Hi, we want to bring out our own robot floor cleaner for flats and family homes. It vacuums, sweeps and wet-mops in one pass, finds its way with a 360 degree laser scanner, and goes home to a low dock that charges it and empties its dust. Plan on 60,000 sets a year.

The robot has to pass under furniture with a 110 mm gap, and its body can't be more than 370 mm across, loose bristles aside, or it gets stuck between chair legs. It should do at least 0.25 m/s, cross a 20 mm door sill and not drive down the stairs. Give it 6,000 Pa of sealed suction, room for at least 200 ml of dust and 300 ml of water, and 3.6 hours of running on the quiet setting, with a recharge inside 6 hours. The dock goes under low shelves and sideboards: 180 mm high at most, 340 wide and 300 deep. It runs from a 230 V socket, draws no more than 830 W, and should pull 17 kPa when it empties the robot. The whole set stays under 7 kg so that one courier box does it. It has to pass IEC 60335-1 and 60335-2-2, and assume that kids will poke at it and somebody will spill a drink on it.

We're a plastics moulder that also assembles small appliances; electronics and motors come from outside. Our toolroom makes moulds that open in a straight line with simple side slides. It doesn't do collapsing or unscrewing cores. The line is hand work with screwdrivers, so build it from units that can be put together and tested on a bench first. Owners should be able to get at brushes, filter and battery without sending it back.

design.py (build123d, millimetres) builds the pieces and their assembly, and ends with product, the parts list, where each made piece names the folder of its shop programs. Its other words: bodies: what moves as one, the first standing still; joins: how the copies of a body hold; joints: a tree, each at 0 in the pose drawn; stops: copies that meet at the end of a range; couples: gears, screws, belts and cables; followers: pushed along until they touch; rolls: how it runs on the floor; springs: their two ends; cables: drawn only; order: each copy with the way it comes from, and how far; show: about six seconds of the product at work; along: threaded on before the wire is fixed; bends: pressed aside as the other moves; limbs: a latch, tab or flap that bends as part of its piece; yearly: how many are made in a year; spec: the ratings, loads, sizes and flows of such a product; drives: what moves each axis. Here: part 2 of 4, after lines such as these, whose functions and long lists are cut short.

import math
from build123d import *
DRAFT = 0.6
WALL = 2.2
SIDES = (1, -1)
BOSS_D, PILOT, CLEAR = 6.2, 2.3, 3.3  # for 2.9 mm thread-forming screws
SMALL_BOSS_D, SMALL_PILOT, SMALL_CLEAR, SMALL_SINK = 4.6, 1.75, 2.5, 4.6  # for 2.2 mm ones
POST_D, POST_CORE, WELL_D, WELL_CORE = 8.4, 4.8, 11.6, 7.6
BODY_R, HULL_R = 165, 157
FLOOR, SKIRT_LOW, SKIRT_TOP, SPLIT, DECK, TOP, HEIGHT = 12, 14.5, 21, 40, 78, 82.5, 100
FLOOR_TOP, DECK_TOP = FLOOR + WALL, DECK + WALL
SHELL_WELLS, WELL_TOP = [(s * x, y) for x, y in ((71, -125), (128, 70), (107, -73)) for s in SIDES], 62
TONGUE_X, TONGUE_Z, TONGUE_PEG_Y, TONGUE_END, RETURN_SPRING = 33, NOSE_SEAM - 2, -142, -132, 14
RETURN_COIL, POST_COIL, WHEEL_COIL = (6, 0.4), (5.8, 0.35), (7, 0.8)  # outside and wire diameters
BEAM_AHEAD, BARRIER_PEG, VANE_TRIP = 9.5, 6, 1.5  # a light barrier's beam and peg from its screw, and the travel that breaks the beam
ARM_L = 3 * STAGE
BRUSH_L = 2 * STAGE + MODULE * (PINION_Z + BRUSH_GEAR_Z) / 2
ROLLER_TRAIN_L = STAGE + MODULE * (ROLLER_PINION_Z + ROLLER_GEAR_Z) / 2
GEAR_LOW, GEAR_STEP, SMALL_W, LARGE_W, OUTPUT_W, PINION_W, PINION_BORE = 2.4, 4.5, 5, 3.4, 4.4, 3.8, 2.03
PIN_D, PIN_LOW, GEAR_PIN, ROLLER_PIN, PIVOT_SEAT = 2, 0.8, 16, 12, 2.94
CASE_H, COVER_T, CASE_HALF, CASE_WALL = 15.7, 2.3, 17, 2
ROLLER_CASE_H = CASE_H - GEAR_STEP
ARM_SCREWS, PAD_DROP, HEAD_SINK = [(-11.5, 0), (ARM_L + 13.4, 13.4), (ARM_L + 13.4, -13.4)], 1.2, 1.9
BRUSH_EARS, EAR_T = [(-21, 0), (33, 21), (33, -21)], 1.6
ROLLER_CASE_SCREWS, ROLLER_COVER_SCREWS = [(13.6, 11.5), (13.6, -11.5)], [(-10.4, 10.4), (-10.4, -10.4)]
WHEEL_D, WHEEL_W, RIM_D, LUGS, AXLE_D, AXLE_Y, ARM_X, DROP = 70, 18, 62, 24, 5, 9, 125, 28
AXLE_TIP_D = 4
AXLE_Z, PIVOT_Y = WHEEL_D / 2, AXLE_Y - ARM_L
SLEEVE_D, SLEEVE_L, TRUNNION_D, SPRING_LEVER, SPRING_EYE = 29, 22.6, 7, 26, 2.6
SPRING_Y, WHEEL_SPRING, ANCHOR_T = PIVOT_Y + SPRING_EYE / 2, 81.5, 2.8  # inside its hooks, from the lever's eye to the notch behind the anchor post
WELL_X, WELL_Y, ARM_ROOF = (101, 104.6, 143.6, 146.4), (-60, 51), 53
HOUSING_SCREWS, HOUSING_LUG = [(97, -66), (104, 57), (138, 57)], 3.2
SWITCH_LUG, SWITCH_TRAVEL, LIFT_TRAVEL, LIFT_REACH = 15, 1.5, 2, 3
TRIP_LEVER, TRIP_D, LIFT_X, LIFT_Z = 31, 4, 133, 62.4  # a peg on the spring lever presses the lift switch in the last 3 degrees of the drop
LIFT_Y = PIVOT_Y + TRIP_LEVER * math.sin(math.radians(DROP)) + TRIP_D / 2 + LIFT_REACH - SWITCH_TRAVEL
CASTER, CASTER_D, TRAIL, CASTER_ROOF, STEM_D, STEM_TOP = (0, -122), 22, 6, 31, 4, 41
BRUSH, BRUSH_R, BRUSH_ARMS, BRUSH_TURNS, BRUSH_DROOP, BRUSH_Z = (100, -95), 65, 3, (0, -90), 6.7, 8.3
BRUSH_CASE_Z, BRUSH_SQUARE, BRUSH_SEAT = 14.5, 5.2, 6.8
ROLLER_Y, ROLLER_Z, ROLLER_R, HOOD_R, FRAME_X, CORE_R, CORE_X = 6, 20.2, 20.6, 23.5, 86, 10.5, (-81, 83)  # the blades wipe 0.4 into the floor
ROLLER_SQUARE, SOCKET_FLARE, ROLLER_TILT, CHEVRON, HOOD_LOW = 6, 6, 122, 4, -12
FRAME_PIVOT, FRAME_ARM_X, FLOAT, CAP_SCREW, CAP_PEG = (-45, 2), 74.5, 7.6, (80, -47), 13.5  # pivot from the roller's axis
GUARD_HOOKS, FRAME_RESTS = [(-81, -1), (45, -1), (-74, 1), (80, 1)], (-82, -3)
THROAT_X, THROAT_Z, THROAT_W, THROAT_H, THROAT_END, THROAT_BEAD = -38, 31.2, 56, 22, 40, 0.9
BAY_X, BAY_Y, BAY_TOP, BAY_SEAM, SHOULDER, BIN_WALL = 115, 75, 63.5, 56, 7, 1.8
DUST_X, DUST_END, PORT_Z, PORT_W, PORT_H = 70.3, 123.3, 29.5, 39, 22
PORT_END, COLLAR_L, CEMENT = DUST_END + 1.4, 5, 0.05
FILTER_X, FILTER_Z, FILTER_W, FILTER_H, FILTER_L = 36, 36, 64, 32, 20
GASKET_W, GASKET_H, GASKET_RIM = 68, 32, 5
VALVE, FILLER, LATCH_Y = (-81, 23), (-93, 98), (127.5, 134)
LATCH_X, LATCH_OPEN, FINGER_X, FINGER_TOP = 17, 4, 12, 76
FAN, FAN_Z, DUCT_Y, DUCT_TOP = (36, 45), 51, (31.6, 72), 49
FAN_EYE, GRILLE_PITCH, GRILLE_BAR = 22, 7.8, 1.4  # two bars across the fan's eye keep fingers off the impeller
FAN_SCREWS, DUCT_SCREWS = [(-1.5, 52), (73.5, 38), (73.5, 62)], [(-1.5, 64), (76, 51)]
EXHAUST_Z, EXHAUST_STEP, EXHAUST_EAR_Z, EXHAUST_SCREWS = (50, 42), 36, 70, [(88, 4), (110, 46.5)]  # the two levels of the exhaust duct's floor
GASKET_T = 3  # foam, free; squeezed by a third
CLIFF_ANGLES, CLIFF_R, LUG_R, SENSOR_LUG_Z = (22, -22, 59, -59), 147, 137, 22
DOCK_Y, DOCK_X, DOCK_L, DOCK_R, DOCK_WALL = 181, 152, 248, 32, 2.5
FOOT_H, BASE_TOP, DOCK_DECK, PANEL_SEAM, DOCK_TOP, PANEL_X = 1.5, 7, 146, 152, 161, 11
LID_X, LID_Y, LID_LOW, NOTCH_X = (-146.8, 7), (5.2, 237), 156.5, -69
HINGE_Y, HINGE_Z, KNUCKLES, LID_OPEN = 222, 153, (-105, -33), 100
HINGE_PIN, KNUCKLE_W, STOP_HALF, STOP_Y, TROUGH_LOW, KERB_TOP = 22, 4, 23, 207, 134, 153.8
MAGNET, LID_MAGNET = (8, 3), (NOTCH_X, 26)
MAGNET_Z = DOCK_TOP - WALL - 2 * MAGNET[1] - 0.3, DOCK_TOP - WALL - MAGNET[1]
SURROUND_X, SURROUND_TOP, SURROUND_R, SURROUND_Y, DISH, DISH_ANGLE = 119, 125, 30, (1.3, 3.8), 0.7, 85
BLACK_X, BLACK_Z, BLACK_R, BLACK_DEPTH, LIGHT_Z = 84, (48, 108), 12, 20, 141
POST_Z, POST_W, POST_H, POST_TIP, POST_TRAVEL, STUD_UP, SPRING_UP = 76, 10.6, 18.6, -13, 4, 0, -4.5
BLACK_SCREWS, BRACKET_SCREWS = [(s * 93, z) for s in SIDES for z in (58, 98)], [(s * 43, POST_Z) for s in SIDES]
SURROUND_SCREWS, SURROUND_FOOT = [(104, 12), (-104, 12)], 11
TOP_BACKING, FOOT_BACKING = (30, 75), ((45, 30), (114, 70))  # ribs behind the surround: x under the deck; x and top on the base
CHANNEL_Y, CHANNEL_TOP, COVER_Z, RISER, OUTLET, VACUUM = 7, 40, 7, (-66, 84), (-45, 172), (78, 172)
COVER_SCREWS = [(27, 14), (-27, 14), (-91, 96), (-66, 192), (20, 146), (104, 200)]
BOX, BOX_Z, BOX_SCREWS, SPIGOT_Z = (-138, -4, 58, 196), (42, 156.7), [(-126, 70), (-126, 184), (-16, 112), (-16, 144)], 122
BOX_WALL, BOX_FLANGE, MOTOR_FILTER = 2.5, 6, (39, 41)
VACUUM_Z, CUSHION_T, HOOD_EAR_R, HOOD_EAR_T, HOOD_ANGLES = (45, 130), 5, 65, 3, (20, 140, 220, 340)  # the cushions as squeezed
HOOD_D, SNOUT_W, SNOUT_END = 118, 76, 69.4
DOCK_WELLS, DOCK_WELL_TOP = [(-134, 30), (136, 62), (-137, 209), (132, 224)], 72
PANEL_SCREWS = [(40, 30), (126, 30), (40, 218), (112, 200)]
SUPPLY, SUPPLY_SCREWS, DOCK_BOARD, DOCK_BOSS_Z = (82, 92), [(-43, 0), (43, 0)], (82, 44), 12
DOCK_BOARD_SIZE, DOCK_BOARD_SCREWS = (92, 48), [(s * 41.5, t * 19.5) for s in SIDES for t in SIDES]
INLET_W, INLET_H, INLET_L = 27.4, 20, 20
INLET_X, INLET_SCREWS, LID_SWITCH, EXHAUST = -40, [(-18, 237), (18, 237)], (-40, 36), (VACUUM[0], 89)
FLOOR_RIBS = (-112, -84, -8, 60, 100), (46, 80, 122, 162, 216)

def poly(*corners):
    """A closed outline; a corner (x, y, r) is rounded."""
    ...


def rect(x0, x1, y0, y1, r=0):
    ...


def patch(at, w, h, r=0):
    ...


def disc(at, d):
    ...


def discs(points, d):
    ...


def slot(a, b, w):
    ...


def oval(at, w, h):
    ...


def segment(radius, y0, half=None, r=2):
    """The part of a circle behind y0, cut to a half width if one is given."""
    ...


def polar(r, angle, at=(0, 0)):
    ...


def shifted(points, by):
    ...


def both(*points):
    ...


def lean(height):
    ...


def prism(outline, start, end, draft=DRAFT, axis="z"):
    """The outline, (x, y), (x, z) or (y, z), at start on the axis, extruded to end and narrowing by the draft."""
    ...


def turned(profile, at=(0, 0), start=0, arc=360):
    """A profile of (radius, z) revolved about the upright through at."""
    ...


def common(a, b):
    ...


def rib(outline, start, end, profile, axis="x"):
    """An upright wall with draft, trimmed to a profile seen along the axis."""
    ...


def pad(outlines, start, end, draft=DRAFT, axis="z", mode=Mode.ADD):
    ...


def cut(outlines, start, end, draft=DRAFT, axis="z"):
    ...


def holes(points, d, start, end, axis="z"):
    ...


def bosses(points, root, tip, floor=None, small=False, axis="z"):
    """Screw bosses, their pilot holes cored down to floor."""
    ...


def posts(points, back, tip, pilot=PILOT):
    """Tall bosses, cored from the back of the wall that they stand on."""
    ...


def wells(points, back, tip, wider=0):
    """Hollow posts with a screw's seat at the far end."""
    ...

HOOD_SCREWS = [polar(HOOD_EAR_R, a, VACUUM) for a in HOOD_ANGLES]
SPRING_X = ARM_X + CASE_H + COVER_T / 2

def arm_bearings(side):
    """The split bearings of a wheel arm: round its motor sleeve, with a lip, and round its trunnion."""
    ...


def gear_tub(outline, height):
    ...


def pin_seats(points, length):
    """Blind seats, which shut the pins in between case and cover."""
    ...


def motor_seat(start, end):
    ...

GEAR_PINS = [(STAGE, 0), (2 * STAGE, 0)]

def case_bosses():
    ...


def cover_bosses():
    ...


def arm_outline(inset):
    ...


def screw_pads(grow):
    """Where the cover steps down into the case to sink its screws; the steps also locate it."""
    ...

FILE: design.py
def make_arm_case():
    with BuildPart() as case:
        gear_tub(arm_outline, CASE_H)
        pad(disc((0, 0), SLEEVE_D), 0, -SLEEVE_L)
        cut(disc((0, 0), 25.2), -SLEEVE_L, 0)
        pad(disc((ARM_L, 0), 12), 0, -2.8)
        holes([(ARM_L, 0)], 7.96, -2.8, WALL)
        cut(screw_pads(0.05), CASE_H, CASE_H - PAD_DROP, 0)
        bosses(ARM_SCREWS, WALL, CASE_H - PAD_DROP, 7, small=True)
        cut(discs(ARM_SCREWS[1:], 2.2), 0, 5.2)
        case_bosses()
        motor_seat(0, WALL)
    return case.part


def arm_cover(side):
    top = CASE_H + COVER_T
    with BuildPart() as cover:
        pad(arm_outline(0), CASE_H, top, 0)
        pad(slot((0, side * 10), (0, side * TRIP_LEVER), 8), CASE_H, top, 0)
        pad(disc((0, side * TRIP_LEVER), TRIP_D), LIFT_X - ARM_X - 3, CASE_H, -DRAFT)
        holes([(0, side * SPRING_LEVER)], SPRING_EYE, CASE_H, top)
        pad(disc((0, 0), TRUNNION_D), top, top + 3)
        cut(disc((0, 0), 3.2), top + 3, top - 0.5)
        pad(disc((ARM_L, 0), 11.4), CASE_H, top - 6)
        holes([(ARM_L, 0)], 7.96, top - 5, top)
        holes([(ARM_L, 0)], AXLE_TIP_D + 0.6, top - 6, top)
        cover_bosses()
        pad([(step & arm_outline(0)).face() for step in screw_pads(0)], CASE_H, CASE_H - PAD_DROP, 0)
        holes(ARM_SCREWS, SMALL_SINK, top, top - HEAD_SINK)
        holes(ARM_SCREWS, SMALL_CLEAR, CASE_H - PAD_DROP, top)
    return cover.part


def make_right_arm_cover():
    return arm_cover(1)


def make_left_arm_cover():
    return arm_cover(-1)


HUB_Z = (-1 - WHEEL_W, -1)
RIM = [(RIM_D / 2 - lean(WHEEL_W), HUB_Z[0]), (RIM_D / 2, HUB_Z[1])]


def make_wheel_hub():
    low, high = HUB_Z
    with BuildPart() as hub:
        add(turned([(AXLE_D / 2 - 0.03, low + 2), (4.6, low + 2), (4.8, low), *RIM, (RIM_D / 2 - 1.8, high), (RIM_D / 2 - 2.1, low + 2), (6.6, low + 2), (6.4, low + 4), (4.9, low + 4), (4.7, -3), (2.9, -3), (2.8, low + 9.5), (AXLE_D / 2 - 0.03, low + 9)]))
        pad([rect(4.2, RIM_D / 2 - 1, -0.7, 0.7).moved(Rot(0, 0, a)) for a in range(0, 360, 60)], low + 2, low + 11)
    return hub.part


def make_tyre():
    low, high = HUB_Z
    with BuildPart() as tyre:
        add(turned([*RIM, (WHEEL_D / 2 - 2, high), (WHEEL_D / 2 - 1.8, (low + high) / 2), (WHEEL_D / 2 - 2, low)]))
        for end, turn in ((low, 0), (high, 0.5)):  # two staggered rows of lugs
            lug = poly((32.4, -2.9), (WHEEL_D / 2, -2.4), (WHEEL_D / 2, 2.4), (32.4, 2.9))
            pad([lug.moved(Rot(0, 0, (k + turn) * 360 / LUGS)) for k in range(LUGS)], (low + high) / 2, end)
    return tyre.part


AXLE_ENDS, AXLE_HEAD = (HUB_Z[0] + 2, CASE_H + COVER_T - 0.2), (4, 1.6)


def make_wheel_axle():
    """It steps down for the gear, whose knurl then passes freely through hub and bush."""
    (low, high), r, tip, (head, thick) = AXLE_ENDS, AXLE_D / 2, AXLE_TIP_D / 2, AXLE_HEAD
    with BuildPart() as axle:
        add(turned([(0, low - thick), (head, low - thick, 0.4), (head, low), (r, low), (r, GEAR_LOW - 0.5), (tip, GEAR_LOW), (tip, high - 0.5), (tip - 0.5, high), (0, high)]))
    return axle.part


def arch(t):
    y0, y1 = WELL_Y
    return poly((y0 - 1, 30), (y0 - 1, 54 - t), (-25 + 0.6 * t, 54 - t), (-13 + 0.6 * t, 75 - t, 14 - t), (33 - 0.5 * t, 75 - t, 14 - t), (y1 + 1, 52 - 1.6 * t), (y1 + 1, 30))


def housing_room():
    """What the right housing leaves free for wheel, arm and bearings."""
    (_, x1, x2, _), (y0, y1), narrower = WELL_X, WELL_Y, lean(19 - WALL)
    return [*rib(rect(x1, 125.2, y0 + 1.4, y1 - 2), AXLE_Z, 76, arch(WALL)), prism(rect(124, x2, y0 + 1.4, y1 - 2), AXLE_Z, 54 - WALL),
            prism(rect(124, x2 - narrower, -45, y1 - 2 - narrower), 54 - WALL, ARM_ROOF), *arm_bearings(1)]


def wheel_housing(side):
    (x0, _, x2, x3), (y0, y1), roof = WELL_X, WELL_Y, ARM_ROOF + WALL
    anchor = SPRING_Y + WHEEL_SPRING - ANCHOR_T
    with BuildPart() as housing:
        add(rib(rect(x0, 127.4, y0, y1), AXLE_Z, 76, arch(0)))
        pad(rect(126, x3, -48, y1), AXLE_Z, roof)
        pad([slot(p, (max(p[0], x0 + 6), y0 + 3.5 if p[1] < 0 else y1 - 3.5), 11) for p in HOUSING_SCREWS], AXLE_Z, AXLE_Z + HOUSING_LUG)
        for room in housing_room():
            add(room, mode=Mode.SUBTRACT)
        holes(HOUSING_SCREWS, CLEAR, AXLE_Z, AXLE_Z + HOUSING_LUG)
        # upper stop, slot and anchor of the spring, seat of the lift switch
        pad(rect(136, x2 + 0.5, AXLE_Y, AXLE_Y + 3), ARM_ROOF + 0.5, AXLE_Z + CASE_HALF)
        cut([rect(138.4, x2 - lean(ARM_ROOF - AXLE_Z), -50, -14), rect(129, 139, -50, PIVOT_Y + TRIP_D)], 54 - WALL, roof, 0)
        top = AXLE_Z + SPRING_LEVER + 4
        add(rib(rect(SPRING_X - 1.1, SPRING_X + 1.1, anchor - 1, anchor + 12), roof, top, poly((anchor - 0.1, roof), (anchor + 0.1, top), (anchor + 2.6, top), (anchor + ANCHOR_T, top - 5), (anchor + 4.4, top - 5), (anchor + 4.6, top - 2), (anchor + 10, roof))))
        pad(rect(LIFT_X - 0.9, LIFT_X + 0.9, LIFT_Y, LIFT_Y + SWITCH_LUG), roof, LIFT_Z - 3)
        pad(rect(LIFT_X - 4.6, LIFT_X + 4.6, LIFT_Y + 1, LIFT_Y + 2.8), roof, LIFT_Z)
        cut(rect(LIFT_X - 3.1, LIFT_X + 3.1, LIFT_Y, LIFT_Y + 4), LIFT_Z - 3, LIFT_Z, -DRAFT)
        bosses([(LIFT_X, LIFT_Y + SWITCH_LUG)], roof, LIFT_Z - 1, roof, small=True)
        if side < 0:
            mirror(about=Plane.YZ, mode=Mode.REPLACE)
    return housing.part


def make_right_wheel_housing():
    return wheel_housing(1)


def make_left_wheel_housing():
    return wheel_housing(-1)


def spring(d, wire, length):
    with BuildPart() as coil:
        with BuildSketch():
            Circle(d / 2)
            Circle(d / 2 - wire, mode=Mode.SUBTRACT)
        extrude(amount=length)
    return coil.part


def make_wheel_spring():
    return spring(*WHEEL_COIL, WHEEL_SPRING)


def make_post_spring():
    return spring(*POST_COIL, RETURN_SPRING)


def make_return_spring():
    return spring(*RETURN_COIL, RETURN_SPRING)


# ---------------------------------------------------------------- caster
STEM_SEAT, STEM_HEAD = 24, (3.3, 1.3)


def make_caster_fork():
    with BuildPart() as fork:
        add(turned([(STEM_D / 2 - 0.03, STEM_SEAT), (4, STEM_SEAT), (4.1, 28.3), (18.3, 28.3), (18.5, 14), (20.3, 14), (20.1, 30.3), (4, 30.3), (4, CASTER_ROOF - 0.1), (STEM_D / 2 - 0.03, CASTER_ROOF - 0.1)]))
        cheek = poly((-6, 29), (TRAIL - 4.6, 7, 3.5), (TRAIL + 4.6, 7, 3.5), (TRAIL + 7, 29))
        add([c for s in SIDES for c in rib(rect(s * 6.8, s * 9.6, -8, 15), 29, 6, cheek)])
        holes([(TRAIL, CASTER_D / 2)], PIVOT_SEAT, -12, 12, "x")
    return fork.part


def make_caster_wheel():
    half = [(1.6, 6.6), (3.4, 6.6), (3.6, 1), (8.2, 1), (8.4, 6.2), (CASTER_D / 2 - 0.8, 6.2, 0.8)]
    with BuildPart() as wheel:
        add(turned([*half, (CASTER_D / 2, 0), *((r, -z, *rest) for r, z, *rest in reversed(half))]))
    return wheel.part


STEM_GROOVE = (STEM_TOP + 0.15, STEM_TOP + 0.8)


def make_caster_stem():
    (low, high), r, (head, thick) = STEM_GROOVE, STEM_D / 2, STEM_HEAD
    with BuildPart() as stem:
        add(turned([(0, STEM_SEAT - thick), (head, STEM_SEAT - thick, 0.3), (head, STEM_SEAT), (r, STEM_SEAT), (r, low), (1.6, low), (1.6, high), (r, high), (r, high + 1.2), (r - 0.4, high + 1.6), (0, high + 1.6)]))
    return stem.part


# ---------------------------------------------------------------- side brushes
def brush_outline(inset):
    back, nose, half = -13 + inset, BRUSH_L + 13.9 - inset, CASE_HALF - inset
    corners = [(back, half, 6 - inset), (BRUSH_L - 8, half, 20 - inset), (nose, 11.2 - 0.8 * inset, 13 - inset)]
    return poly(*corners, *((x, -y, r) for x, y, r in reversed(corners)))


def brush_ears():
    return [slot((x, y), (x + 7.5, 0) if not y else (x, y * 0.6), 7) for x, y in BRUSH_EARS]


def make_brush_case():
    with BuildPart() as case:
        pad(brush_outline(0), CASE_H, 0)
        pad(brush_ears(), CASE_H, CASE_H - EAR_T, 0)
        cut(brush_outline(CASE_WALL), CASE_H, WALL)
        holes(BRUSH_EARS, CLEAR, CASE_H, CASE_H - EAR_T)
        pad(disc((BRUSH_L, 0), 11.2), 0, -4)
        cut(disc((BRUSH_L, 0), 7.8), WALL, -4)
        case_bosses()
    return case.part


def make_brush_cover():
    with BuildPart() as cover:
        pad([brush_outline(0), *brush_ears()], CASE_H, CASE_H + COVER_T, 0)
        holes(BRUSH_EARS, CLEAR, CASE_H, CASE_H + COVER_T)
        pad([disc((x, y - math.copysign(BARRIER_PEG, y)), 2) for x, y in BRUSH_EARS[1:]], CASE_H + COVER_T, CASE_H + COVER_T + 2)
        cover_bosses()
        motor_seat(CASE_H, CASE_H + COVER_T)
    return cover.part


TUFTS = [Rot(0, 0, 360 * k / BRUSH_ARMS) * Pos(0, 0, BRUSH_Z) * Rot(0, BRUSH_DROOP, 0) for k in range(BRUSH_ARMS)]


def make_bristle_tuft():
    with BuildPart() as tuft:
        pad(poly((12, -2), (BRUSH_R, -2.7), (BRUSH_R, 2.7), (12, 2)), -0.7, 0.7, 0)
    return tuft.part


def make_brush_hub():
    with BuildPart() as hub:
        add(turned([(CLEAR / 2, 5.2), (3.1, 5.2), (3.3, 3.4), (5, 3.4), (7.5, 5.4), (14, 5.6), (14, 8.4), (7, 8.6), (5.4, 10.2), (CLEAR / 2, 10.2)]))
        add([prism(rect(8, 38, -3.3, 3.3), -1.8, 1.8, 0).moved(t) for t in TUFTS])
        cut(patch((0, 0), BRUSH_SQUARE + 0.06, BRUSH_SQUARE + 0.06, 0.5), 10.3, BRUSH_SEAT)
        add([prism(poly((12, -2), (BRUSH_R, -2.7), (BRUSH_R, 2.7), (12, 2)), -0.7, 0.7, 0).moved(t) for t in TUFTS], mode=Mode.SUBTRACT)
    return hub.part


# ---------------------------------------------------------------- floating roller head, about the roller's axis
def on_roller_case(u, v):
    """(y, z) of a point of the roller's gear case."""
    return polar(v, ROLLER_TILT + 270, polar(ROLLER_TRAIN_L - u, ROLLER_TILT))


def hood_profile(r, foot):
    return Face(Wire([Edge.make_line((-foot, HOOD_LOW), (foot, HOOD_LOW)), Edge.make_line((foot, HOOD_LOW), (r, 0)),
                      Edge.make_three_point_arc((r, 0), (0, r), (-r, 0)), Edge.make_line((-r, 0), (-foot, HOOD_LOW))]))


def throat_bore():
    return prism(patch((THROAT_X, THROAT_Z - ROLLER_Z), THROAT_W - 3.6, THROAT_H - 3.6, 1), THROAT_END - ROLLER_Y, 4, axis="y")


def drive_holes():
    seats = [on_roller_case(*p) for p in ROLLER_CASE_SCREWS]
    return [prism(disc((0, 0), 12.8), FRAME_X, FRAME_X - 3, 0, "x"), *(prism(disc(p, SMALL_PILOT), FRAME_X, FRAME_X - 5.2, 0, "x") for p in seats)]


def make_roller_frame():
    py, pz = FRAME_PIVOT
    rest = FLOOR_TOP - ROLLER_Z
    tail = (-13, (rest - pz + 13 * math.sin(math.radians(FLOAT))) / math.cos(math.radians(FLOAT)))
    seats = [on_roller_case(*p) for p in ROLLER_CASE_SCREWS]
    with BuildPart() as frame:
        add(common(prism(hood_profile(HOOD_R, HOOD_R - 0.13), -FRAME_X - 1, FRAME_X, 0, "x"), prism(rect(-FRAME_X - 0.2, FRAME_X + 5, -30, 30), HOOD_LOW, 25)))
        pad(rect(THROAT_X - THROAT_W / 2, THROAT_X + THROAT_W / 2, 0, THROAT_END - ROLLER_Y), THROAT_Z - ROLLER_Z - THROAT_H / 2, THROAT_Z - ROLLER_Z + THROAT_H / 2)
        bead = rect(THROAT_X - THROAT_W / 2 - THROAT_BEAD, THROAT_X + THROAT_W / 2 + THROAT_BEAD, THROAT_END - ROLLER_Y - 1.6, THROAT_END - ROLLER_Y)
        pad(bead, THROAT_Z - ROLLER_Z - THROAT_H / 2 - THROAT_BEAD, THROAT_Z - ROLLER_Z + THROAT_H / 2 + THROAT_BEAD)
        # trailing arms: their tails meet the floor at the top of the float
        arm = poly((py + tail[0], pz + tail[1]), (py, pz - 4), (-20, -4), (-20, 10), (py, pz + 4), (py + tail[0] + 0.5, pz))
        for s in SIDES:
            add(rib(rect(s * (FRAME_ARM_X - 1.4), s * (FRAME_ARM_X + 1.4), -60, -19), -5, 11, arm))
            pad(disc(FRAME_PIVOT, 4), s * FRAME_ARM_X, s * 81, 0, "x")
        pad([rect(x - 2.5, x + 2.5, HOOD_R - 1, 33) for x in FRAME_RESTS], rest, rest + 2.4, 0)
        for x, s in GUARD_HOOKS:
            pad(poly(*((s * (HOOD_R + u), z) for u, z in ((-1, -3), (1.1, -3), (1.1, -1), (-0.2, -0.09), (-1, -0.09)))), x - 3, x + 3, 0, "x")
        for y, z in seats:
            add(rib(rect(FRAME_X - 6, FRAME_X + 5, -30, 30), 0, 30, poly((y - 2.5, z - 9), (y + 2.5, z - 9), (y + 2.3, z + 2.3, 2.2), (y - 2.3, z + 2.3, 2.2))))
        cut(rect(FRAME_X, FRAME_X + 9, -40, 40), -20, 40, 0)
        add(common(prism(hood_profile(HOOD_R - 2.2, HOOD_R - 2.07), -90, 90, 0, "x"), prism(rect(-FRAME_X + 2, FRAME_X - 2, -30, 30), HOOD_LOW, 25)), mode=Mode.SUBTRACT)
        add(throat_bore(), mode=Mode.SUBTRACT)
        cut(poly((-6.3, HOOD_LOW), (6.3, HOOD_LOW), (6.05, 6.05, 6), (-6.05, 6.05, 6)), -FRAME_X - 1, -FRAME_X + 3, 0, "x")
        add(drive_holes(), mode=Mode.SUBTRACT)
    return frame.part


def roller_outline(inset):
    back, nose, half = -13.6 + inset, ROLLER_TRAIN_L + 15.6 - inset, CASE_HALF - inset
    corners = [(back, 13.2 - inset, 3 - inset), (8, half, 20 - inset), (ROLLER_TRAIN_L - 8, half, 20 - inset), (nose, 13.6 - 0.85 * inset, 15 - inset)]
    return poly(*corners, *((x, -y, r) for x, y, r in reversed(corners)))


def make_roller_case():
    with BuildPart() as case:
        gear_tub(roller_outline, ROLLER_CASE_H)
        pad(disc((ROLLER_TRAIN_L, 0), 12.6), 0, -2.4)
        cut(disc((ROLLER_TRAIN_L, 0), 9), WALL, -2.4)
        bosses(ROLLER_COVER_SCREWS, WALL, ROLLER_CASE_H, small=True)
        holes(ROLLER_CASE_SCREWS, SMALL_CLEAR, 0, WALL)
        pin_seats(GEAR_PINS[:1], ROLLER_PIN)
        motor_seat(0, WALL)
    return case.part


def make_roller_cover():
    with BuildPart() as cover:
        pad(roller_outline(0), ROLLER_CASE_H, ROLLER_CASE_H + COVER_T, 0)
        pad(disc((ROLLER_TRAIN_L, 0), 4.1), ROLLER_CASE_H, 3, 0.8)
        holes([(ROLLER_TRAIN_L, 0)], 1.6, ROLLER_CASE_H + COVER_T, 4.5)
        pin_seats(GEAR_PINS[:1], ROLLER_PIN)
        holes(ROLLER_COVER_SCREWS, SMALL_CLEAR, ROLLER_CASE_H, ROLLER_CASE_H + COVER_T)
        cut([slot(p, (p[0] - 5, p[1]), SMALL_SINK + 3.4) for p in ROLLER_COVER_SCREWS], ROLLER_CASE_H + 1.3, ROLLER_CASE_H + COVER_T, 0)
    return cover.part


def chevron(thick, tip):
    """A V-shaped fin on top of the roller, from the floor of its groove to the radius tip; its point trails, and gathers the dirt at the throat."""
    (x0, x1), t = (CORE_X[0] + 3, CORE_X[1] - 3), thick / 2
    v = poly((x0, -CHEVRON - t), (THROAT_X, CHEVRON - t), (x1, -CHEVRON - t), (x1, -CHEVRON + t), (THROAT_X, CHEVRON + t), (x0, -CHEVRON + t))
    return common(prism(v, 0, 30, 0), prism(disc((0, 0), 2 * tip), *CORE_X, 0, "x") - prism(disc((0, 0), 2 * CORE_R - 2), *CORE_X, 0, "x"))


def core_bore():
    """The bearing lies between shoulders of core and cap; the socket is flared, so that the roller tilts out by 8 degrees."""
    (x0, x1), flare = CORE_X, 3.6 * math.tan(math.radians(SOCKET_FLARE))
    mouth = ROLLER_SQUARE + 0.15 + 2 * flare
    return [prism(disc((0, 0), 15.85), x0, x0 + 5.5, 0, "x"), prism(disc((0, 0), 15), x0 + 5.5, x1 - 3.6, 0.52, "x"), prism(patch((0, 0), mouth, mouth, 0.5 + flare), x1, x1 - 3.6, SOCKET_FLARE, "x")]


def make_roller_core():
    with BuildPart() as core:
        add(turned([(0, CORE_X[0]), (CORE_R, CORE_X[0] + 0.15), (CORE_R, CORE_X[1] - 0.15), (0, CORE_X[1])]).moved(Rot(0, 90, 0)))
        add(core_bore(), mode=Mode.SUBTRACT)
        add([g.moved(Rot(a, 0, 0)) for a in range(0, 360, 90) for g in chevron(1.9, 12)], mode=Mode.SUBTRACT)
    return core.part


def make_roller_blade():
    with BuildPart() as blade:
        add(chevron(1.8, ROLLER_R))
    return blade.part


def make_bristle_row():
    with BuildPart() as row:
        add(chevron(1.8, ROLLER_R - 0.2))
    return row.part


def make_roller_cap():
    """Its z runs along the roller, from the outer face of the frame."""
    seat = FRAME_X + CORE_X[0] + 0.5
    with BuildPart() as cap:
        add(turned([(4, -1), (5.95, -1), (6, 2.3), (11, 2.3), (11, 4.3), (4.8, 4.3), (4.8, seat), (4.02, seat), (4.02, seat + 4.6), (3.7, seat + 5), (2.2, seat + 5), (2.4, 2), (3.9, 2)]))
    return cap.part


HOOK_Y = HOOD_R + 1.3


def hook_windows():
    """The rooms under the guard's barbs, which catch 0.95 deep at 55 degrees, and let go at a pull of about 7 N each."""
    ramp = lambda s: poly(*((s * (HOOK_Y + u), z) for u, z in ((-3, HOOD_LOW - 3), (1, HOOD_LOW - 3), (1, -1.81), (-1.6, 0.01), (-3, 0.01))))
    return [room for x, s in GUARD_HOOKS for room in rib(rect(x - 4, x + 4, s * (HOOK_Y - 2.2), s * (HOOK_Y + 0.09)), HOOD_LOW - 2, 1, ramp(s))]


def make_roller_guard():
    low, half = HOOD_LOW - 2, HOOD_R + 3.2
    with BuildPart() as guard:
        pad(rect(-FRAME_X - 2, FRAME_X - 0.3, -half, half, 2), HOOD_LOW, low, 0)
        cut(rect(-FRAME_X + 5, FRAME_X - 3, -17, 17, 1), HOOD_LOW, low, 0)
        # tabs that locate it between the frame's ends, scraper lip behind the roller, and the prop under the bearing cap
        pad([patch(p, 1.8, 3) for p in both((FRAME_X - 3, 19), (FRAME_X - 3, -19))], HOOD_LOW, HOOD_LOW + 3)
        pad(rect(-FRAME_X + 5, FRAME_X - 3, 17, 19), low, -19)
        pad(rect(-FRAME_X - 0.2, -FRAME_X + 1.9, -5, 5), HOOD_LOW, -6.05)
        for x, s in GUARD_HOOKS:
            hook = poly(*((s * (HOOK_Y + u), z) for u, z in ((-1.15, HOOD_LOW), (1.5, HOOD_LOW), (1.3, 2.9), (0.4, 2.9), (-1.15, 0.1))))
            add(rib(patch((x, s * HOOK_Y), 6, 8), HOOD_LOW, 3, hook))
        add(hook_windows(), mode=Mode.SUBTRACT)
    return guard.part


def make_pivot_cap():
    with BuildPart() as cap:
        with BuildSketch():
            with Locations((0, CAP_PEG / 2 - 0.25)):
                RectangleRounded(7, CAP_PEG + 6.5, 2)
            Circle(CLEAR / 2, mode=Mode.SUBTRACT)
            with Locations((0, CAP_PEG)):
                SlotOverall(2.7, 2.15, rotation=90, mode=Mode.SUBTRACT)
        extrude(amount=2)
    return cap.part


def pleats(at, w, h, r, stations):
    """A tube along y through stations (y, how far it stands out there)."""
    return [prism(patch(at, w + 2 * a, h + 2 * a, r + a), y0, y1, math.degrees(math.atan((a - b) / (y1 - y0))), "y") for (y0, a), (y1, b) in zip(stations, stations[1:])]


BELLOWS_END = BAY_Y - 1.8
BELLOWS_WALL, CUFF = 0.8, (THROAT_END - 5.7, THROAT_END - 1.7)
BELLOWS = [(CUFF[1], 1.2), *((THROAT_END + 1 + 3.5 * k, 1.2 if not k else 3 * (k % 2)) for k in range(9)), (BELLOWS_END, 0)]


def bellows_bore():
    return pleats((THROAT_X, THROAT_Z), THROAT_W - 0.4, THROAT_H - 0.4, 0.2, BELLOWS) + [prism(patch((THROAT_X, THROAT_Z), THROAT_W - 0.8, THROAT_H - 0.6, 0.2), *CUFF, 0, "y")]


def make_bellows():
    """Thin, of 40 Shore A, so that the head floats; its thick cuff is stretched on behind the throat's bead, and its flange is the seat of the container's gasket."""
    with BuildPart() as bellows:
        add(pleats((THROAT_X, THROAT_Z), THROAT_W - 0.4 + 2 * BELLOWS_WALL, THROAT_H - 0.4 + 2 * BELLOWS_WALL, 0.2 + BELLOWS_WALL, BELLOWS))
        pad(patch((THROAT_X, THROAT_Z), THROAT_W + 4.6, THROAT_H + 4.6, 2.6), CUFF[0], THROAT_END + 0.5, 0, "y")
        pad(patch((THROAT_X, THROAT_Z), THROAT_W + 11, THROAT_H + 10, 3), BAY_Y - 2.95, BELLOWS_END, 0, "y")
        add(bellows_bore(), mode=Mode.SUBTRACT)
    return bellows.part


# ---------------------------------------------------------------- fan duct and container
def duct_bore():
    return prism(rect(FILTER_X - 32, FILTER_X + 32, 23, DUCT_TOP - 2, 2), DUCT_Y[1], DUCT_Y[0] + 2, axis="y")


def make_fan_duct():
    with BuildPart() as duct:
        pad(rect(FILTER_X - 34.4, FILTER_X + 34.4, DUCT_Y[0] - 0.2, DUCT_Y[1] + 1), 21, DUCT_TOP)
        cut(rect(-10, 90, DUCT_Y[1], 80), 0, 60, 0)
        pad([slot(p, (FILTER_X + math.copysign(30, p[0] - FILTER_X), p[1]), 7) for p in DUCT_SCREWS], SENSOR_LUG_Z, SENSOR_LUG_Z + 2, 0)
        holes(DUCT_SCREWS, CLEAR, SENSOR_LUG_Z, SENSOR_LUG_Z + 2)
        posts(FAN_SCREWS, 21, FAN_Z)
        holes([FAN], FAN_EYE, DUCT_TOP, DUCT_TOP - 3)
        pad([patch((FAN[0] + s * GRILLE_PITCH / 2, FAN[1]), GRILLE_BAR, FAN_EYE) for s in SIDES], DUCT_TOP - 3, DUCT_TOP)
        add(duct_bore(), mode=Mode.SUBTRACT)
    return duct.part


def exhaust_outline(t):
    """From the fan's outlet back past the wheel housing, and out behind it."""
    corners = [(74.6 + t, 9.5 + t), (99.6 - t, 9.5 + t, 8 - t), (99.6 - t, 52.6 + t), (170, 52.6 + t), (170, 108 - t), (116.4 + t, 108 - t), (116.4 + t, 73.6 - t), (80 + t, 73.6 - t, 12 - t), (80 + t, 31.5 - t), (74.6 + t, 31.5 - t)]
    return poly(*corners)


def fan_window():
    return prism(rect(FAN[1] - 33, FAN[1] - 16, FAN_Z + 1.2, FAN_Z + 15, 1), 78, 60, 0, "x")


def exhaust_rooms():
    """The way of the air over both levels of the floor, and the cups that take the deck's bosses."""
    (high, low), top, t = EXHAUST_Z, DECK - 0.2, 1.6
    inside = prism(exhaust_outline(t), top, low + t).cut(prism(rect(60, 110, 0, EXHAUST_STEP + t), low, high + t))
    return [*inside.solids(), *(prism(slot(p, (p[0], p[1] + 2.8), 5.2), top, EXHAUST_EAR_Z + 2) for p in EXHAUST_SCREWS)]


def make_exhaust_duct():
    """A tray that the deck closes: it leads the fan's air to the vent in the right flank."""
    (high, low), top = EXHAUST_Z, DECK - 0.2
    with BuildPart() as duct:
        pad(exhaust_outline(0), top, low)
        cut(rect(60, 110, 0, EXHAUST_STEP), low, high)
        pad([slot(p, (p[0], p[1] + 6), 8.4) for p in EXHAUST_SCREWS], top, EXHAUST_EAR_Z)
        add(exhaust_rooms(), mode=Mode.SUBTRACT)
        add(turned([(160.2, low - 1), (160.7, top + 1), (220, top + 1), (220, low - 1)]), mode=Mode.SUBTRACT)
        holes(EXHAUST_SCREWS, SMALL_CLEAR, EXHAUST_EAR_Z, EXHAUST_EAR_Z + 2)
        holes(SHELL_WELLS[2:3], WELL_D + 0.6, low, low + 2)
        add(fan_window(), mode=Mode.SUBTRACT)
    return duct.part


def make_duct_gasket():
    with BuildPart() as gasket:
        with BuildSketch():
            RectangleRounded(GASKET_W, GASKET_H, 2)
            RectangleRounded(GASKET_W - 2 * GASKET_RIM, GASKET_H - 2 * GASKET_RIM, 2, mode=Mode.SUBTRACT)
        extrude(amount=GASKET_T)
    return gasket.part


def ring(outer, inner, thick):
    with BuildPart() as washer:
        with BuildSketch():
            Circle(outer / 2)
            Circle(inner / 2, mode=Mode.SUBTRACT)
        extrude(amount=thick)
    return washer.part


def make_fan_gasket():
    return ring(30, FAN_EYE, GASKET_T)


def bay_outline(inset):
    return segment(BODY_R - 0.3 - inset, BAY_Y + inset, BAY_X - inset, 3 - inset)


def front_windows():
    """Dirt inlet, filter seat and valve seat in the container's front wall."""
    return [prism(o, BAY_Y - 20, BAY_Y + 2.6, 0, "y") for o in (patch((THROAT_X, THROAT_Z), THROAT_W - 4, THROAT_H - 4, 2), patch((FILTER_X, FILTER_Z), FILTER_W, FILTER_H, 2), disc(VALVE, 9))]


def port_seat(start=BODY_R, play=0):
    """The tapered room of the emptying duct, from the rear wall to its shoulder on the dust wall."""
    grow = 2 * lean(start - BODY_R) - 2 * play
    return prism(patch((0, PORT_Z), PORT_W + grow, PORT_H + grow, 4 + grow / 2), start, PORT_END + 2 * play, axis="y")


def port_window():
    return prism(patch((0, PORT_Z - 1), 31, 12, 1.5), PORT_END, DUST_END - 1, 0, "y")


def make_container():
    floor = SKIRT_LOW + BIN_WALL
    with BuildPart() as tub:
        pad(bay_outline(0), BAY_SEAM, SKIRT_LOW)
        cut(bay_outline(BIN_WALL), BAY_SEAM, floor)
        # the wall between dust and water
        pad(poly((-DUST_X - 1.9, BAY_Y + 1), (-DUST_X + 0.4, BAY_Y + 1), (-DUST_X + 0.4, DUST_END - 0.4, 4), (DUST_X - 0.4, DUST_END - 0.4, 4), (DUST_X - 0.4, BAY_Y + 1),
                 (DUST_X + 1.9, BAY_Y + 1), (DUST_X + 1.9, DUST_END + 1.9, 6.3), (-DUST_X - 1.9, DUST_END + 1.9, 6.3)), floor, BAY_SEAM)
        # a collar on each wall, in which the emptying duct is cemented; the water passes under it between them
        for y0, y1 in ((DUST_END + 1, PORT_END + COLLAR_L), (BODY_R - BIN_WALL - COLLAR_L - 1, BODY_R)):
            collar = rect(-PORT_W / 2 - 3, PORT_W / 2 + 3, floor - 1, PORT_Z + PORT_H / 2 + BIN_WALL)
            add(common(rib(rect(-PORT_W / 2 - 2, PORT_W / 2 + 2, y0, y1), floor, BAY_SEAM, collar, "y")[0], prism(bay_outline(1), 0, BAY_SEAM, 0)))
        add([*front_windows(), port_seat(), port_window()], mode=Mode.SUBTRACT)
    return tub.part


def dust_opening(grow):
    return rect(-DUST_X + 6 - grow, DUST_X - 6 + grow, BAY_Y + 9 - grow, DUST_END - 7 + grow, 3 + grow)


LATCH_FLOOR, FINGER_WELL = 58.2, 4


def finger_well(grow):
    return rect(-9 - grow, 9 + grow, 144 - grow, 159.6 + grow, 4 + grow)

def make_container_top():
    under = BAY_TOP - BIN_WALL
    shoulders = lambda t: prism(poly((-BAY_X - 0.1 + t, 40), (BAY_X + 0.1 - t, 40), (BAY_X + 0.1 - t, BAY_TOP - t, SHOULDER - t), (-BAY_X - 0.1 + t, BAY_TOP - t, SHOULDER - t)), 0, 200, 0, "y")
    with BuildPart() as top:
        add(common(prism(bay_outline(0), BAY_SEAM, BAY_TOP + 1), shoulders(0)))
        add(common(prism(bay_outline(BIN_WALL), BAY_SEAM, BAY_TOP), shoulders(BIN_WALL)), mode=Mode.SUBTRACT)
        # the upper edge of the dust wall, sunk seats for lid, plug and latch
        pad(poly((-DUST_X - 1.6, BAY_Y + 1), (-DUST_X + 0.1, BAY_Y + 1), (-DUST_X + 0.1, DUST_END - 0.1, 4.3), (DUST_X - 0.1, DUST_END - 0.1, 4.3), (DUST_X - 0.1, BAY_Y + 1),
                 (DUST_X + 1.6, BAY_Y + 1), (DUST_X + 1.6, DUST_END + 1.6, 6), (-DUST_X - 1.6, DUST_END + 1.6, 6)), under, BAY_SEAM)
        nail_notches = lambda t: [patch((DUST_X - 2.2, BAY_Y + 25), 4.6 + 2 * t, 14 + 2 * t, 1 + t), patch((FILLER[0], FILLER[1] + 11.5), 9 + 2 * t, 5 + 2 * t, 1 + t)]
        pad([dust_opening(4.4), disc(FILLER, 24), *nail_notches(1.8)], under, under - 1.8, 0)
        cut([dust_opening(2.7), disc(FILLER, 20.4)], BAY_TOP, under, 0)
        cut(nail_notches(0), BAY_TOP, under - 0.7, 0)
        cut([dust_opening(0), disc(FILLER, 14)], under, under - 1.8, 0)
        pad((rect(-LATCH_X - 2.8, LATCH_X + 2.8, DUST_END + 1, 170) & bay_outline(BIN_WALL / 2)).face(), under, LATCH_FLOOR - 1.8)
        cut(rect(-LATCH_X - 1, LATCH_X + 1, LATCH_Y[0] - 0.5, 170, 0.5), BAY_TOP, LATCH_FLOOR)
        pad(finger_well(BIN_WALL), LATCH_FLOOR - 1.8, LATCH_FLOOR - FINGER_WELL - BIN_WALL)
        cut(finger_well(0), LATCH_FLOOR, LATCH_FLOOR - FINGER_WELL)
    return top.part


def make_dust_lid():
    under = BAY_TOP - BIN_WALL
    with BuildPart() as lid:
        pad(dust_opening(2.4), under, BAY_TOP - 0.1, 0)
        pad(dust_opening(-1.5), under, under - GASKET_T, 0)
        cut(dust_opening(-2.7), under - GASKET_T, under, 0)
    return lid.part


def make_dust_seal():
    """A foam band on the lid's skirt, squeezed by a quarter: it seals the lid and holds it with about 8 N."""
    with BuildPart() as seal:
        pad(dust_opening(0.5), 0, GASKET_T, 0)
        cut(dust_opening(-1.5), 0, GASKET_T, 0)
    return seal.part


def make_fill_plug():
    """Squeezed 0.3 all round; its pinhole lets air into the tank."""
    with BuildPart() as plug:
        add(turned([(0.4, 0), (5, 0), (5, -4), (6.6, -4), (7.3, -2.6), (7.3, 0), (10, 0), (10, 1.7, 0.5), (0.4, 1.7)]))
    return plug.part


LATCH_HINGE, LATCH_TIP, LATCH_LOW, LATCH_TOP = (LATCH_Y[1], 61.4), 163.6, 60.5, 62.3


def make_container_latch():
    """A leaf whose barbs catch 1.4 behind the rear wall; a finger presses it down, which opens the notch to 16, and hooks through its window into the well below."""
    y0, y1 = LATCH_Y
    with BuildPart() as latch:
        pad(rect(-LATCH_X, LATCH_X, y0, y1), LATCH_LOW, LATCH_FLOOR, 0)
        pad(rect(-LATCH_X, LATCH_X, y0, LATCH_TIP), LATCH_LOW, LATCH_TOP, 0)
        barb = poly((155, LATCH_TOP), (163, LATCH_TOP), (163, BAY_TOP + 1.9), (160.2, BAY_TOP + 1.9))
        add([b for s in SIDES for b in rib(rect(s * (FINGER_X + 0.5), s * LATCH_X, 150, 161.4), LATCH_TOP, BAY_TOP + 3, barb)])
        cut(finger_well(0.4), LATCH_LOW, LATCH_TOP, 0)
    return latch.part


def make_emptying_duct():
    with BuildPart() as duct:
        add(common(port_seat(play=CEMENT), prism(disc((0, 0), 2 * BODY_R - 1.2), 0, 60, 0)))
        cut(patch((0, PORT_Z), PORT_W - 3.4, PORT_H - 3.4, 2.3), BODY_R, PORT_END + 2, axis="y")
        cut(patch((0, PORT_Z - 1), 31, 12, 1.5), PORT_END + 2, PORT_END, 0, "y")
    return duct.part


def flap(w, h, thick):
    with BuildPart() as leaf:
        with BuildSketch():
            RectangleRounded(w, h, 2)
        extrude(amount=thick)
    return leaf.part


def make_inlet_flap():
    """The air lifts it from about 100 Pa."""
    return flap(THROAT_W, THROAT_H + 4, 0.5)


def make_emptying_flap():
    """Thick enough to stay on its seat under the robot's 6 kPa; the dock draws it wide open from 5 kPa."""
    return flap(34, 17, 1.5)


# ---------------------------------------------------------------- dock
def dock_outline(inset):
    return rect(-DOCK_X + inset, DOCK_X - inset, inset, DOCK_L - inset, DOCK_R - inset)


def dock_inset(z):
    return lean(z - BASE_TOP)


def cover_outline(grow):
    corners = [(33, CHANNEL_Y, 3), (33, 66, 6), (-28, 112, 6), (-28, 138, 6), (112, 138, 6), (112, 206, 6), (-73, 206, 6), (-73, 120, 6), (-98, 104, 6), (-98, 66, 6), (-33, 24, 6), (-33, CHANNEL_Y, 3)]
    face = poly(*corners)
    return Face(face.outer_wire().offset_2d(grow)) if grow else face


def channels(inset):
    """The dirt channel from the mouth to the bag, and the clean one from the bag box to the motor."""
    return [rect(-20 + inset, 20 - inset, CHANNEL_Y + inset, 46), slot((0, 44), RISER, 40 - 2 * inset), slot(OUTLET, VACUUM, 36 - 2 * inset), disc(VACUUM, 60 - 2 * inset)]


def hood_outline(inset, end):
    """Round the vacuum motor, with a snout toward the exhaust filter."""
    r, half = HOOD_D / 2 - inset, SNOUT_W / 2 - inset
    y = math.sqrt(r**2 - half**2)
    corners = [(half, y), (half, end), (-half, end), (-half, y)]
    return Face(Wire([*(Edge.make_line(a, b) for a, b in zip(corners, corners[1:])), Edge.make_three_point_arc((-half, y), (0, -r), (half, y))]))


def mouth_window():
    return prism(patch((0, PORT_Z - 1), PORT_W - 6, PORT_H - 5, 3), CHANNEL_Y + 3, -20, 0, "y")


def make_dock_base():
    floor = FOOT_H + DOCK_WALL
    with BuildPart() as base:
        pad(dock_outline(0), BASE_TOP, 4.5, 4)
        pad(dock_outline(0.175), 4.5, FOOT_H, 30)
        pad(dock_outline(DOCK_WALL + 0.2), BASE_TOP, BASE_TOP + 3)
        cut(dock_outline(4), BASE_TOP + 3, floor)
        cut([rect(-SURROUND_X - 5, SURROUND_X + 5, 0, 8), patch((INLET_X, DOCK_L - 4), INLET_W + 3, 8)], BASE_TOP + 3, BASE_TOP, 0)
        # floor ribs
        pad([*(rect(x - 0.8, x + 0.8, 22, DOCK_L - 3) for x in FLOOR_RIBS[0]), *(rect(3 - DOCK_X, DOCK_X - 3, y - 0.8, y + 0.8) for y in FLOOR_RIBS[1])], floor, BASE_TOP - 0.5, 0)
        # air channels, open below over the recess of their cover
        pad(cover_outline(2.3), floor, COVER_Z + WALL)
        pad(channels(0), COVER_Z + WALL, CHANNEL_TOP)
        pad(rect(-23.5, 23.5, CHANNEL_Y, CHANNEL_Y + 2), COVER_Z + WALL, CHANNEL_TOP + 3.5)
        pad([disc(RISER, 32), disc(VACUUM, 34)], CHANNEL_TOP, CHANNEL_TOP + 2, 0)
        pad(disc(RISER, 32), CHANNEL_TOP + 2, CHANNEL_TOP + 12)
        # the wall under the motor's hood, which shuts its air in
        add(prism(hood_outline(0, SNOUT_END), CHANNEL_TOP, floor, -DRAFT).cut(prism(hood_outline(WALL, SNOUT_END - WALL), CHANNEL_TOP, floor)).moved(Pos(*VACUUM)))
        cut(cover_outline(0.3), FOOT_H, COVER_Z)
        cut(channels(WALL), COVER_Z, CHANNEL_TOP - WALL)
        cut([disc(RISER, 28.4), disc(OUTLET, 28.4), disc(VACUUM, 30)], CHANNEL_TOP - WALL, CHANNEL_TOP + 12)
        add(mouth_window(), mode=Mode.SUBTRACT)
        # ribs behind the surround, posts and bosses
        back = SURROUND_Y[1] + 0.1
        for x, top in FOOT_BACKING:
            fin = poly((back, floor), (back + lean(top - floor), top - 3), (back + 2, top), (back + 4, top), (18, floor))
            add([r for s in SIDES for r in rib(patch((s * x, 11), 1.4 + 2 * lean(top), 20), floor, top + 1, fin)])
        bosses(COVER_SCREWS, COVER_Z + WALL, COVER_Z + 9, COVER_Z)
        posts([p for p in BOX_SCREWS if p != BOX_SCREWS[3]], FOOT_H, BOX_Z[0])
        posts(BOX_SCREWS[3:], COVER_Z, BOX_Z[0])
        pad([slot(p, polar(HOOD_D / 2 + 1.6, a, VACUUM), 7.4) for p, a in zip(HOOD_SCREWS, HOOD_ANGLES)], floor, CHANNEL_TOP)
        posts(HOOD_SCREWS, FOOT_H, CHANNEL_TOP)
        cut([slot(p, polar(HOOD_D / 2 + 2, a, VACUUM), 4.2) for p, a in zip(HOOD_SCREWS, HOOD_ANGLES)], FOOT_H, CHANNEL_TOP - 9)
        wells(DOCK_WELLS, FOOT_H, DOCK_WELL_TOP, 1)
        bosses(SURROUND_SCREWS, floor, SURROUND_FOOT, FOOT_H + 1)
        bosses([*shifted(SUPPLY_SCREWS, SUPPLY), *shifted(DOCK_BOARD_SCREWS, DOCK_BOARD), *shifted(INLET_SCREWS, (INLET_X, 0))], floor, DOCK_BOSS_Z, FOOT_H + 1.6)
    return base.part


def surround_outline(grow, low=BASE_TOP):
    half, foot = SURROUND_X + grow, SURROUND_X + grow + lean(SURROUND_TOP)
    return poly((-foot, low), (foot, low), (half, SURROUND_TOP + grow, SURROUND_R + grow), (-half, SURROUND_TOP + grow, SURROUND_R + grow))


def light_slot():
    return prism(oval((0, LIGHT_Z), 15, 3.4), 4.5, -20, 0, "y")


def louvres():
    return [prism(patch((EXHAUST[0], EXHAUST[1] + 5 * k), 66, 2.4), DOCK_L - 4.5, DOCK_L + 20, 0, "y") for k in range(-8, 9)]


def shell_openings():
    """For the surround, and for the mains inlet"""
    return [prism(surround_outline(0.3), -2, 8, 0, "y"), prism(patch((INLET_X, DOCK_L), INLET_W + 1, 12), BASE_TOP, BASE_TOP + INLET_H + 0.5)]


def tail_outline(grow, bay=True):
    """The room into which the lid's tail swings; its bay takes the ribs of the stop."""
    front, left, right, back = HINGE_Y - 4.5 - grow, -142 - grow, LID_X[1] + 1 + grow, 241 + grow
    half, nose = STOP_HALF + 0.3 + grow, STOP_Y - 0.3 - grow
    ribs = [(NOTCH_X - half, front), (NOTCH_X - half, nose), (NOTCH_X + half, nose), (NOTCH_X + half, front)] if bay else []
    return poly((left, front), *ribs, (right, front), (right, back), (-124 - grow / 3, back), (left, 228 + grow / 2))


STOP_RIBS = [NOTCH_X + k * (STOP_HALF - 1) / 2 for k in range(-2, 3)]


def make_dock_shell():
    deck_top = DOCK_DECK + WALL
    with BuildPart() as shell:
        pad(dock_outline(0), BASE_TOP, DOCK_TOP)
        cut(dock_outline(DOCK_WALL), BASE_TOP, DOCK_DECK)
        cut(dock_outline(dock_inset(DOCK_TOP) + 2.1), DOCK_TOP, deck_top)
        # seat of the top panel, finger notch, light slot, opening for the surround
        cut(rect(PANEL_X, DOCK_X + 5, -5, DOCK_L + 5), DOCK_TOP, PANEL_SEAM)
        cut(poly((NOTCH_X - 20, DOCK_TOP + 1), (NOTCH_X - 11, DOCK_TOP - 8, 5), (NOTCH_X + 11, DOCK_TOP - 8, 5), (NOTCH_X + 20, DOCK_TOP + 1)), -2, 6, 0, "y")
        add(shell_openings(), mode=Mode.SUBTRACT)
        add([light_slot(), *louvres()], mode=Mode.SUBTRACT)
        # forked ribs, which take the surround's top edge
        back, edge = SURROUND_Y[1] + 1.7, SURROUND_TOP + 3.3
        fork = poly((3, DOCK_DECK + 1), (3, edge), (back, edge), (back + 0.1, edge - 7), (back + 1.6, edge - 10), (back + 4, edge - 10), (18, DOCK_DECK + 1))
        add([r for x in TOP_BACKING for s in SIDES for r in rib(patch((s * x, 10), 2, 24), DOCK_DECK + 1, edge - 11, fork)])
        # deck: kerbs, over which a spill would not rise before it ran off at the notch; mouth of the bag box, room for the lid's tail, rests
        pad([box_outline(-BOX_FLANGE - 2.1), disc(LID_SWITCH, 6.6)], deck_top, KERB_TOP)
        cut([box_outline(-BOX_FLANGE - 0.5), tail_outline(0, bay=False)], DOCK_DECK, KERB_TOP, 0)
        pad([patch((x, 16), 10, 2) for x in (-112, -20)], deck_top, DOCK_TOP - WALL)
        # each hinge pin lies in a cradle and under a bridge on both sides of its knuckle: 10 N on the open lid give 11 MPa in their lips
        y, z = HINGE_Y, HINGE_Z
        cradle = poly((y - 14, deck_top - 1), (y + 2, deck_top - 1), (y + 5.3, z - 2.5, 1), (y + 5.2, z + 1), (y + 1.65, z + 1), (y + 1.55, z - 1.55, 1.4), (y - 1.55, z - 1.55, 1.4), (y - 1.65, z + 1), (y - 8, z + 1))
        bridge = poly((y - 14, deck_top - 1), (y - 4.6, deck_top - 1), (y - 1.65, z - 1.5), (y - 1.55, z + 1.55, 1.4), (y + 1.55, z + 1.55, 1.4), (y + 1.65, z - 1), (y + 5.3, z - 1), (y + 5.2, z + 5.2, 5), (y - 6, z + 5.2, 2))
        for x in KNUCKLES:
            add([r for dx, shape in ((KNUCKLE_W / 2 + 1.6, cradle), (HINGE_PIN / 2 - 2.4, bridge)) for s in SIDES for r in rib(patch((x + s * dx, y), 2.6, 30), DOCK_DECK, DOCK_TOP, shape)])
        tail = y + (LID_Y[1] - y) * math.cos(math.radians(LID_OPEN)) + (LID_LOW - z) * math.sin(math.radians(LID_OPEN))
        # the ribbed wall that stops the open lid, and the magnet's cup
        stop = tail + lean(10.5)
        pad([rect(NOTCH_X - STOP_HALF, NOTCH_X + STOP_HALF, stop - 2.2, stop), *(rect(x - 0.9, x + 0.9, STOP_Y, stop - 1) for x in STOP_RIBS)], deck_top, deck_top - 11.5)
        pad(rect(NOTCH_X - STOP_HALF + 0.5, NOTCH_X + STOP_HALF - 0.5, y - 6, stop - 1), deck_top, DOCK_DECK, 0)
        pad(disc(LID_MAGNET, MAGNET[0] + 3), deck_top, MAGNET_Z[0] + MAGNET[1])
        holes([LID_MAGNET], MAGNET[0] + 0.1, MAGNET_Z[0], MAGNET_Z[0] + MAGNET[1])
        cut(disc(LID_MAGNET, MAGNET[0] - 1), DOCK_DECK, MAGNET_Z[0] - 1.8)
        posts_down(DOCK_WELLS, deck_top, DOCK_WELL_TOP)
        holes(PANEL_SCREWS, CLEAR, DOCK_DECK, deck_top)
        bosses([(LID_SWITCH[0], LID_SWITCH[1] - SWITCH_LUG)], DOCK_DECK, DOCK_DECK - 4.5, deck_top - 1, small=True)
        holes([LID_SWITCH], 3.4, DOCK_DECK, KERB_TOP)
    return shell.part


def make_hinge_trough():
    """It shuts the opening for the lid's tail off from the mains parts below; the ribs of the stop locate it."""
    with BuildPart() as trough:
        pad(tail_outline(1.6), DOCK_DECK, TROUGH_LOW)
        cut(tail_outline(0), DOCK_DECK, TROUGH_LOW + 1.6)
    return trough.part


def posts_down(points, back, tip):
    """Long hollow posts under the deck that end in a screw boss."""
    pad(discs(points, WELL_D + 0.4), back - 1, tip + 8)
    cut(discs(points, WELL_CORE + 0.4), back, tip + 10)
    bosses(points, tip + 8, tip, tip + 10)


def make_top_panel():
    edge = dock_inset(PANEL_SEAM)
    x1, y0, y1, r = DOCK_X - edge, edge, DOCK_L - edge, DOCK_R - edge
    outline = lambda t: poly((PANEL_X + 5 + t, y0 + t, 22 - t), (x1 - t, y0 + t, r - t), (x1 - t, y1 - t, r - t), (PANEL_X + 5 + t, y1 - t, 22 - t))
    with BuildPart() as panel:
        pad(outline(0), PANEL_SEAM + 0.2, DOCK_TOP)
        fillet(panel.edges().group_by(Axis.Z)[-1], 0.8)
        # the rim runs on past the rounded corners, to the lid
        for y, s in ((y0, 1), (y1, -1)):
            pad(poly((PANEL_X + 0.3, y + s * 0.02), (PANEL_X + 26, y + s * 0.02), (PANEL_X + 19, y + s * 3.6), (PANEL_X + 15, y + s * 3.6), (PANEL_X + 14, y + s * 2.1), (PANEL_X + 0.3, y + s * 2.1)), PANEL_SEAM + 0.2, DOCK_TOP - 1)
        cut(outline(WALL), PANEL_SEAM + 0.2, DOCK_TOP - WALL)
        bosses(PANEL_SCREWS, DOCK_TOP - WALL, DOCK_DECK + WALL)
    return panel.part


def make_dock_lid():
    (x0, x1), (y0, y1) = LID_X, LID_Y
    outline = lambda t: poly((x0 + t, y0 + t, 27 - t), (x1 - t, y0 + t, 22 - t), (x1 - t, y1 - t, 22 - t), (x0 + t, y1 - t, 40 - t))
    with BuildPart() as lid:
        pad(outline(0), LID_LOW, DOCK_TOP)
        fillet(lid.edges().group_by(Axis.Z)[-1], 1)
        cut(outline(2), LID_LOW, DOCK_TOP - WALL)
        # ribs against the suction, whose ends also prop the bag box's rim, and against the stop in the tail; the magnet's cup
        left, right, front, back = (edge + s * (BOX_WALL + 0.9) for edge, s in zip(BOX, SIDES * 2))
        pad([*(rect(x - 0.8, x + 0.8, front, back) for x in range(BOX[0] + 27, BOX[1], 40)), *(rect(left, right, y - 0.8, y + 0.8) for y in range(BOX[2] + 29, BOX[3], 40))], DOCK_TOP - WALL, DOCK_TOP - WALL - 5.5)
        pad([rect(x - 0.65, x + 0.65, HINGE_Y - 18, y1 - 1) for x in STOP_RIBS], DOCK_TOP - WALL, LID_LOW + 0.1)
        pad(disc(LID_MAGNET, MAGNET[0] + 2.6), DOCK_TOP - WALL, MAGNET_Z[1])
        holes([LID_MAGNET], MAGNET[0] + 0.1, DOCK_TOP - WALL, MAGNET_Z[1])
        knuckle = poly((HINGE_Y - 7, DOCK_TOP - 1), (HINGE_Y - 3.9, HINGE_Z - 4, 3.5), (HINGE_Y + 3.9, HINGE_Z - 4, 3.5), (HINGE_Y + 5, DOCK_TOP - 1))
        add([k for x in KNUCKLES for k in rib(patch((x, HINGE_Y), KNUCKLE_W, 20), DOCK_TOP - 1, HINGE_Z - 5, knuckle)])
        holes([(HINGE_Y, HINGE_Z)], PIVOT_SEAT, KNUCKLES[0] - 3, KNUCKLES[1] + 3, "x")
    return lid.part


def box_outline(inset):
    x0, x1, y0, y1 = BOX
    return rect(x0 + inset, x1 - inset, y0 + inset, y1 - inset, 10 - inset)


def make_lid_gasket():
    """Soft foam: squeezed by 0.9 on the bag box's flange, it pushes back with about 8 N."""
    with BuildPart() as gasket:
        pad(box_outline(-3.5), 0, GASKET_T, 0)
        cut(box_outline(1), 0, GASKET_T, 0)
    return gasket.part


def black_outline(grow):
    return rect(-BLACK_X - grow, BLACK_X + grow, BLACK_Z[0] - grow, BLACK_Z[1] + grow, BLACK_R + grow)


def mouth_flange():
    return patch((0, PORT_Z - 1), PORT_W + 13, PORT_H + 11, 9)


def make_surround():
    front, back = SURROUND_Y
    with BuildPart() as surround:
        pad(surround_outline(0), front, back, 0, "y")
        # its field is dished inside a soft bevel, but for the seat of the suction mouth
        cut(surround_outline(-0.8, -BASE_TOP), front, front + DISH, DISH_ANGLE, "y")
        pad(mouth_flange(), front, back, 0, "y")
        pad(surround_outline(2.8), back, back + 1.6, 0, "y")
        cut(surround_outline(-1.5), back, back + 1.6, 0, "y")
        cut(black_outline(1.2), front, back, math.degrees(math.atan(1.2 / (back - front))), "y")
        cut(patch((0, PORT_Z - 1), PORT_W + 1.2, PORT_H + 2.2, 6), front, back, 0, "y")
        bosses(BLACK_SCREWS, back, back + 5.5, small=True, axis="y")
        for x, y in SURROUND_SCREWS:  # forked feet
            pad([rect(x + s * CLEAR / 2, x + s * 6, SURROUND_FOOT - 0.05, SURROUND_FOOT + 2.05) for s in SIDES], back, y + 4, 0.52, "y")
    return surround.part


def post_outline(grow, x=0, z=0):
    return patch((x, z), POST_W + 2 * grow, POST_H + 2 * grow, 4 + grow)
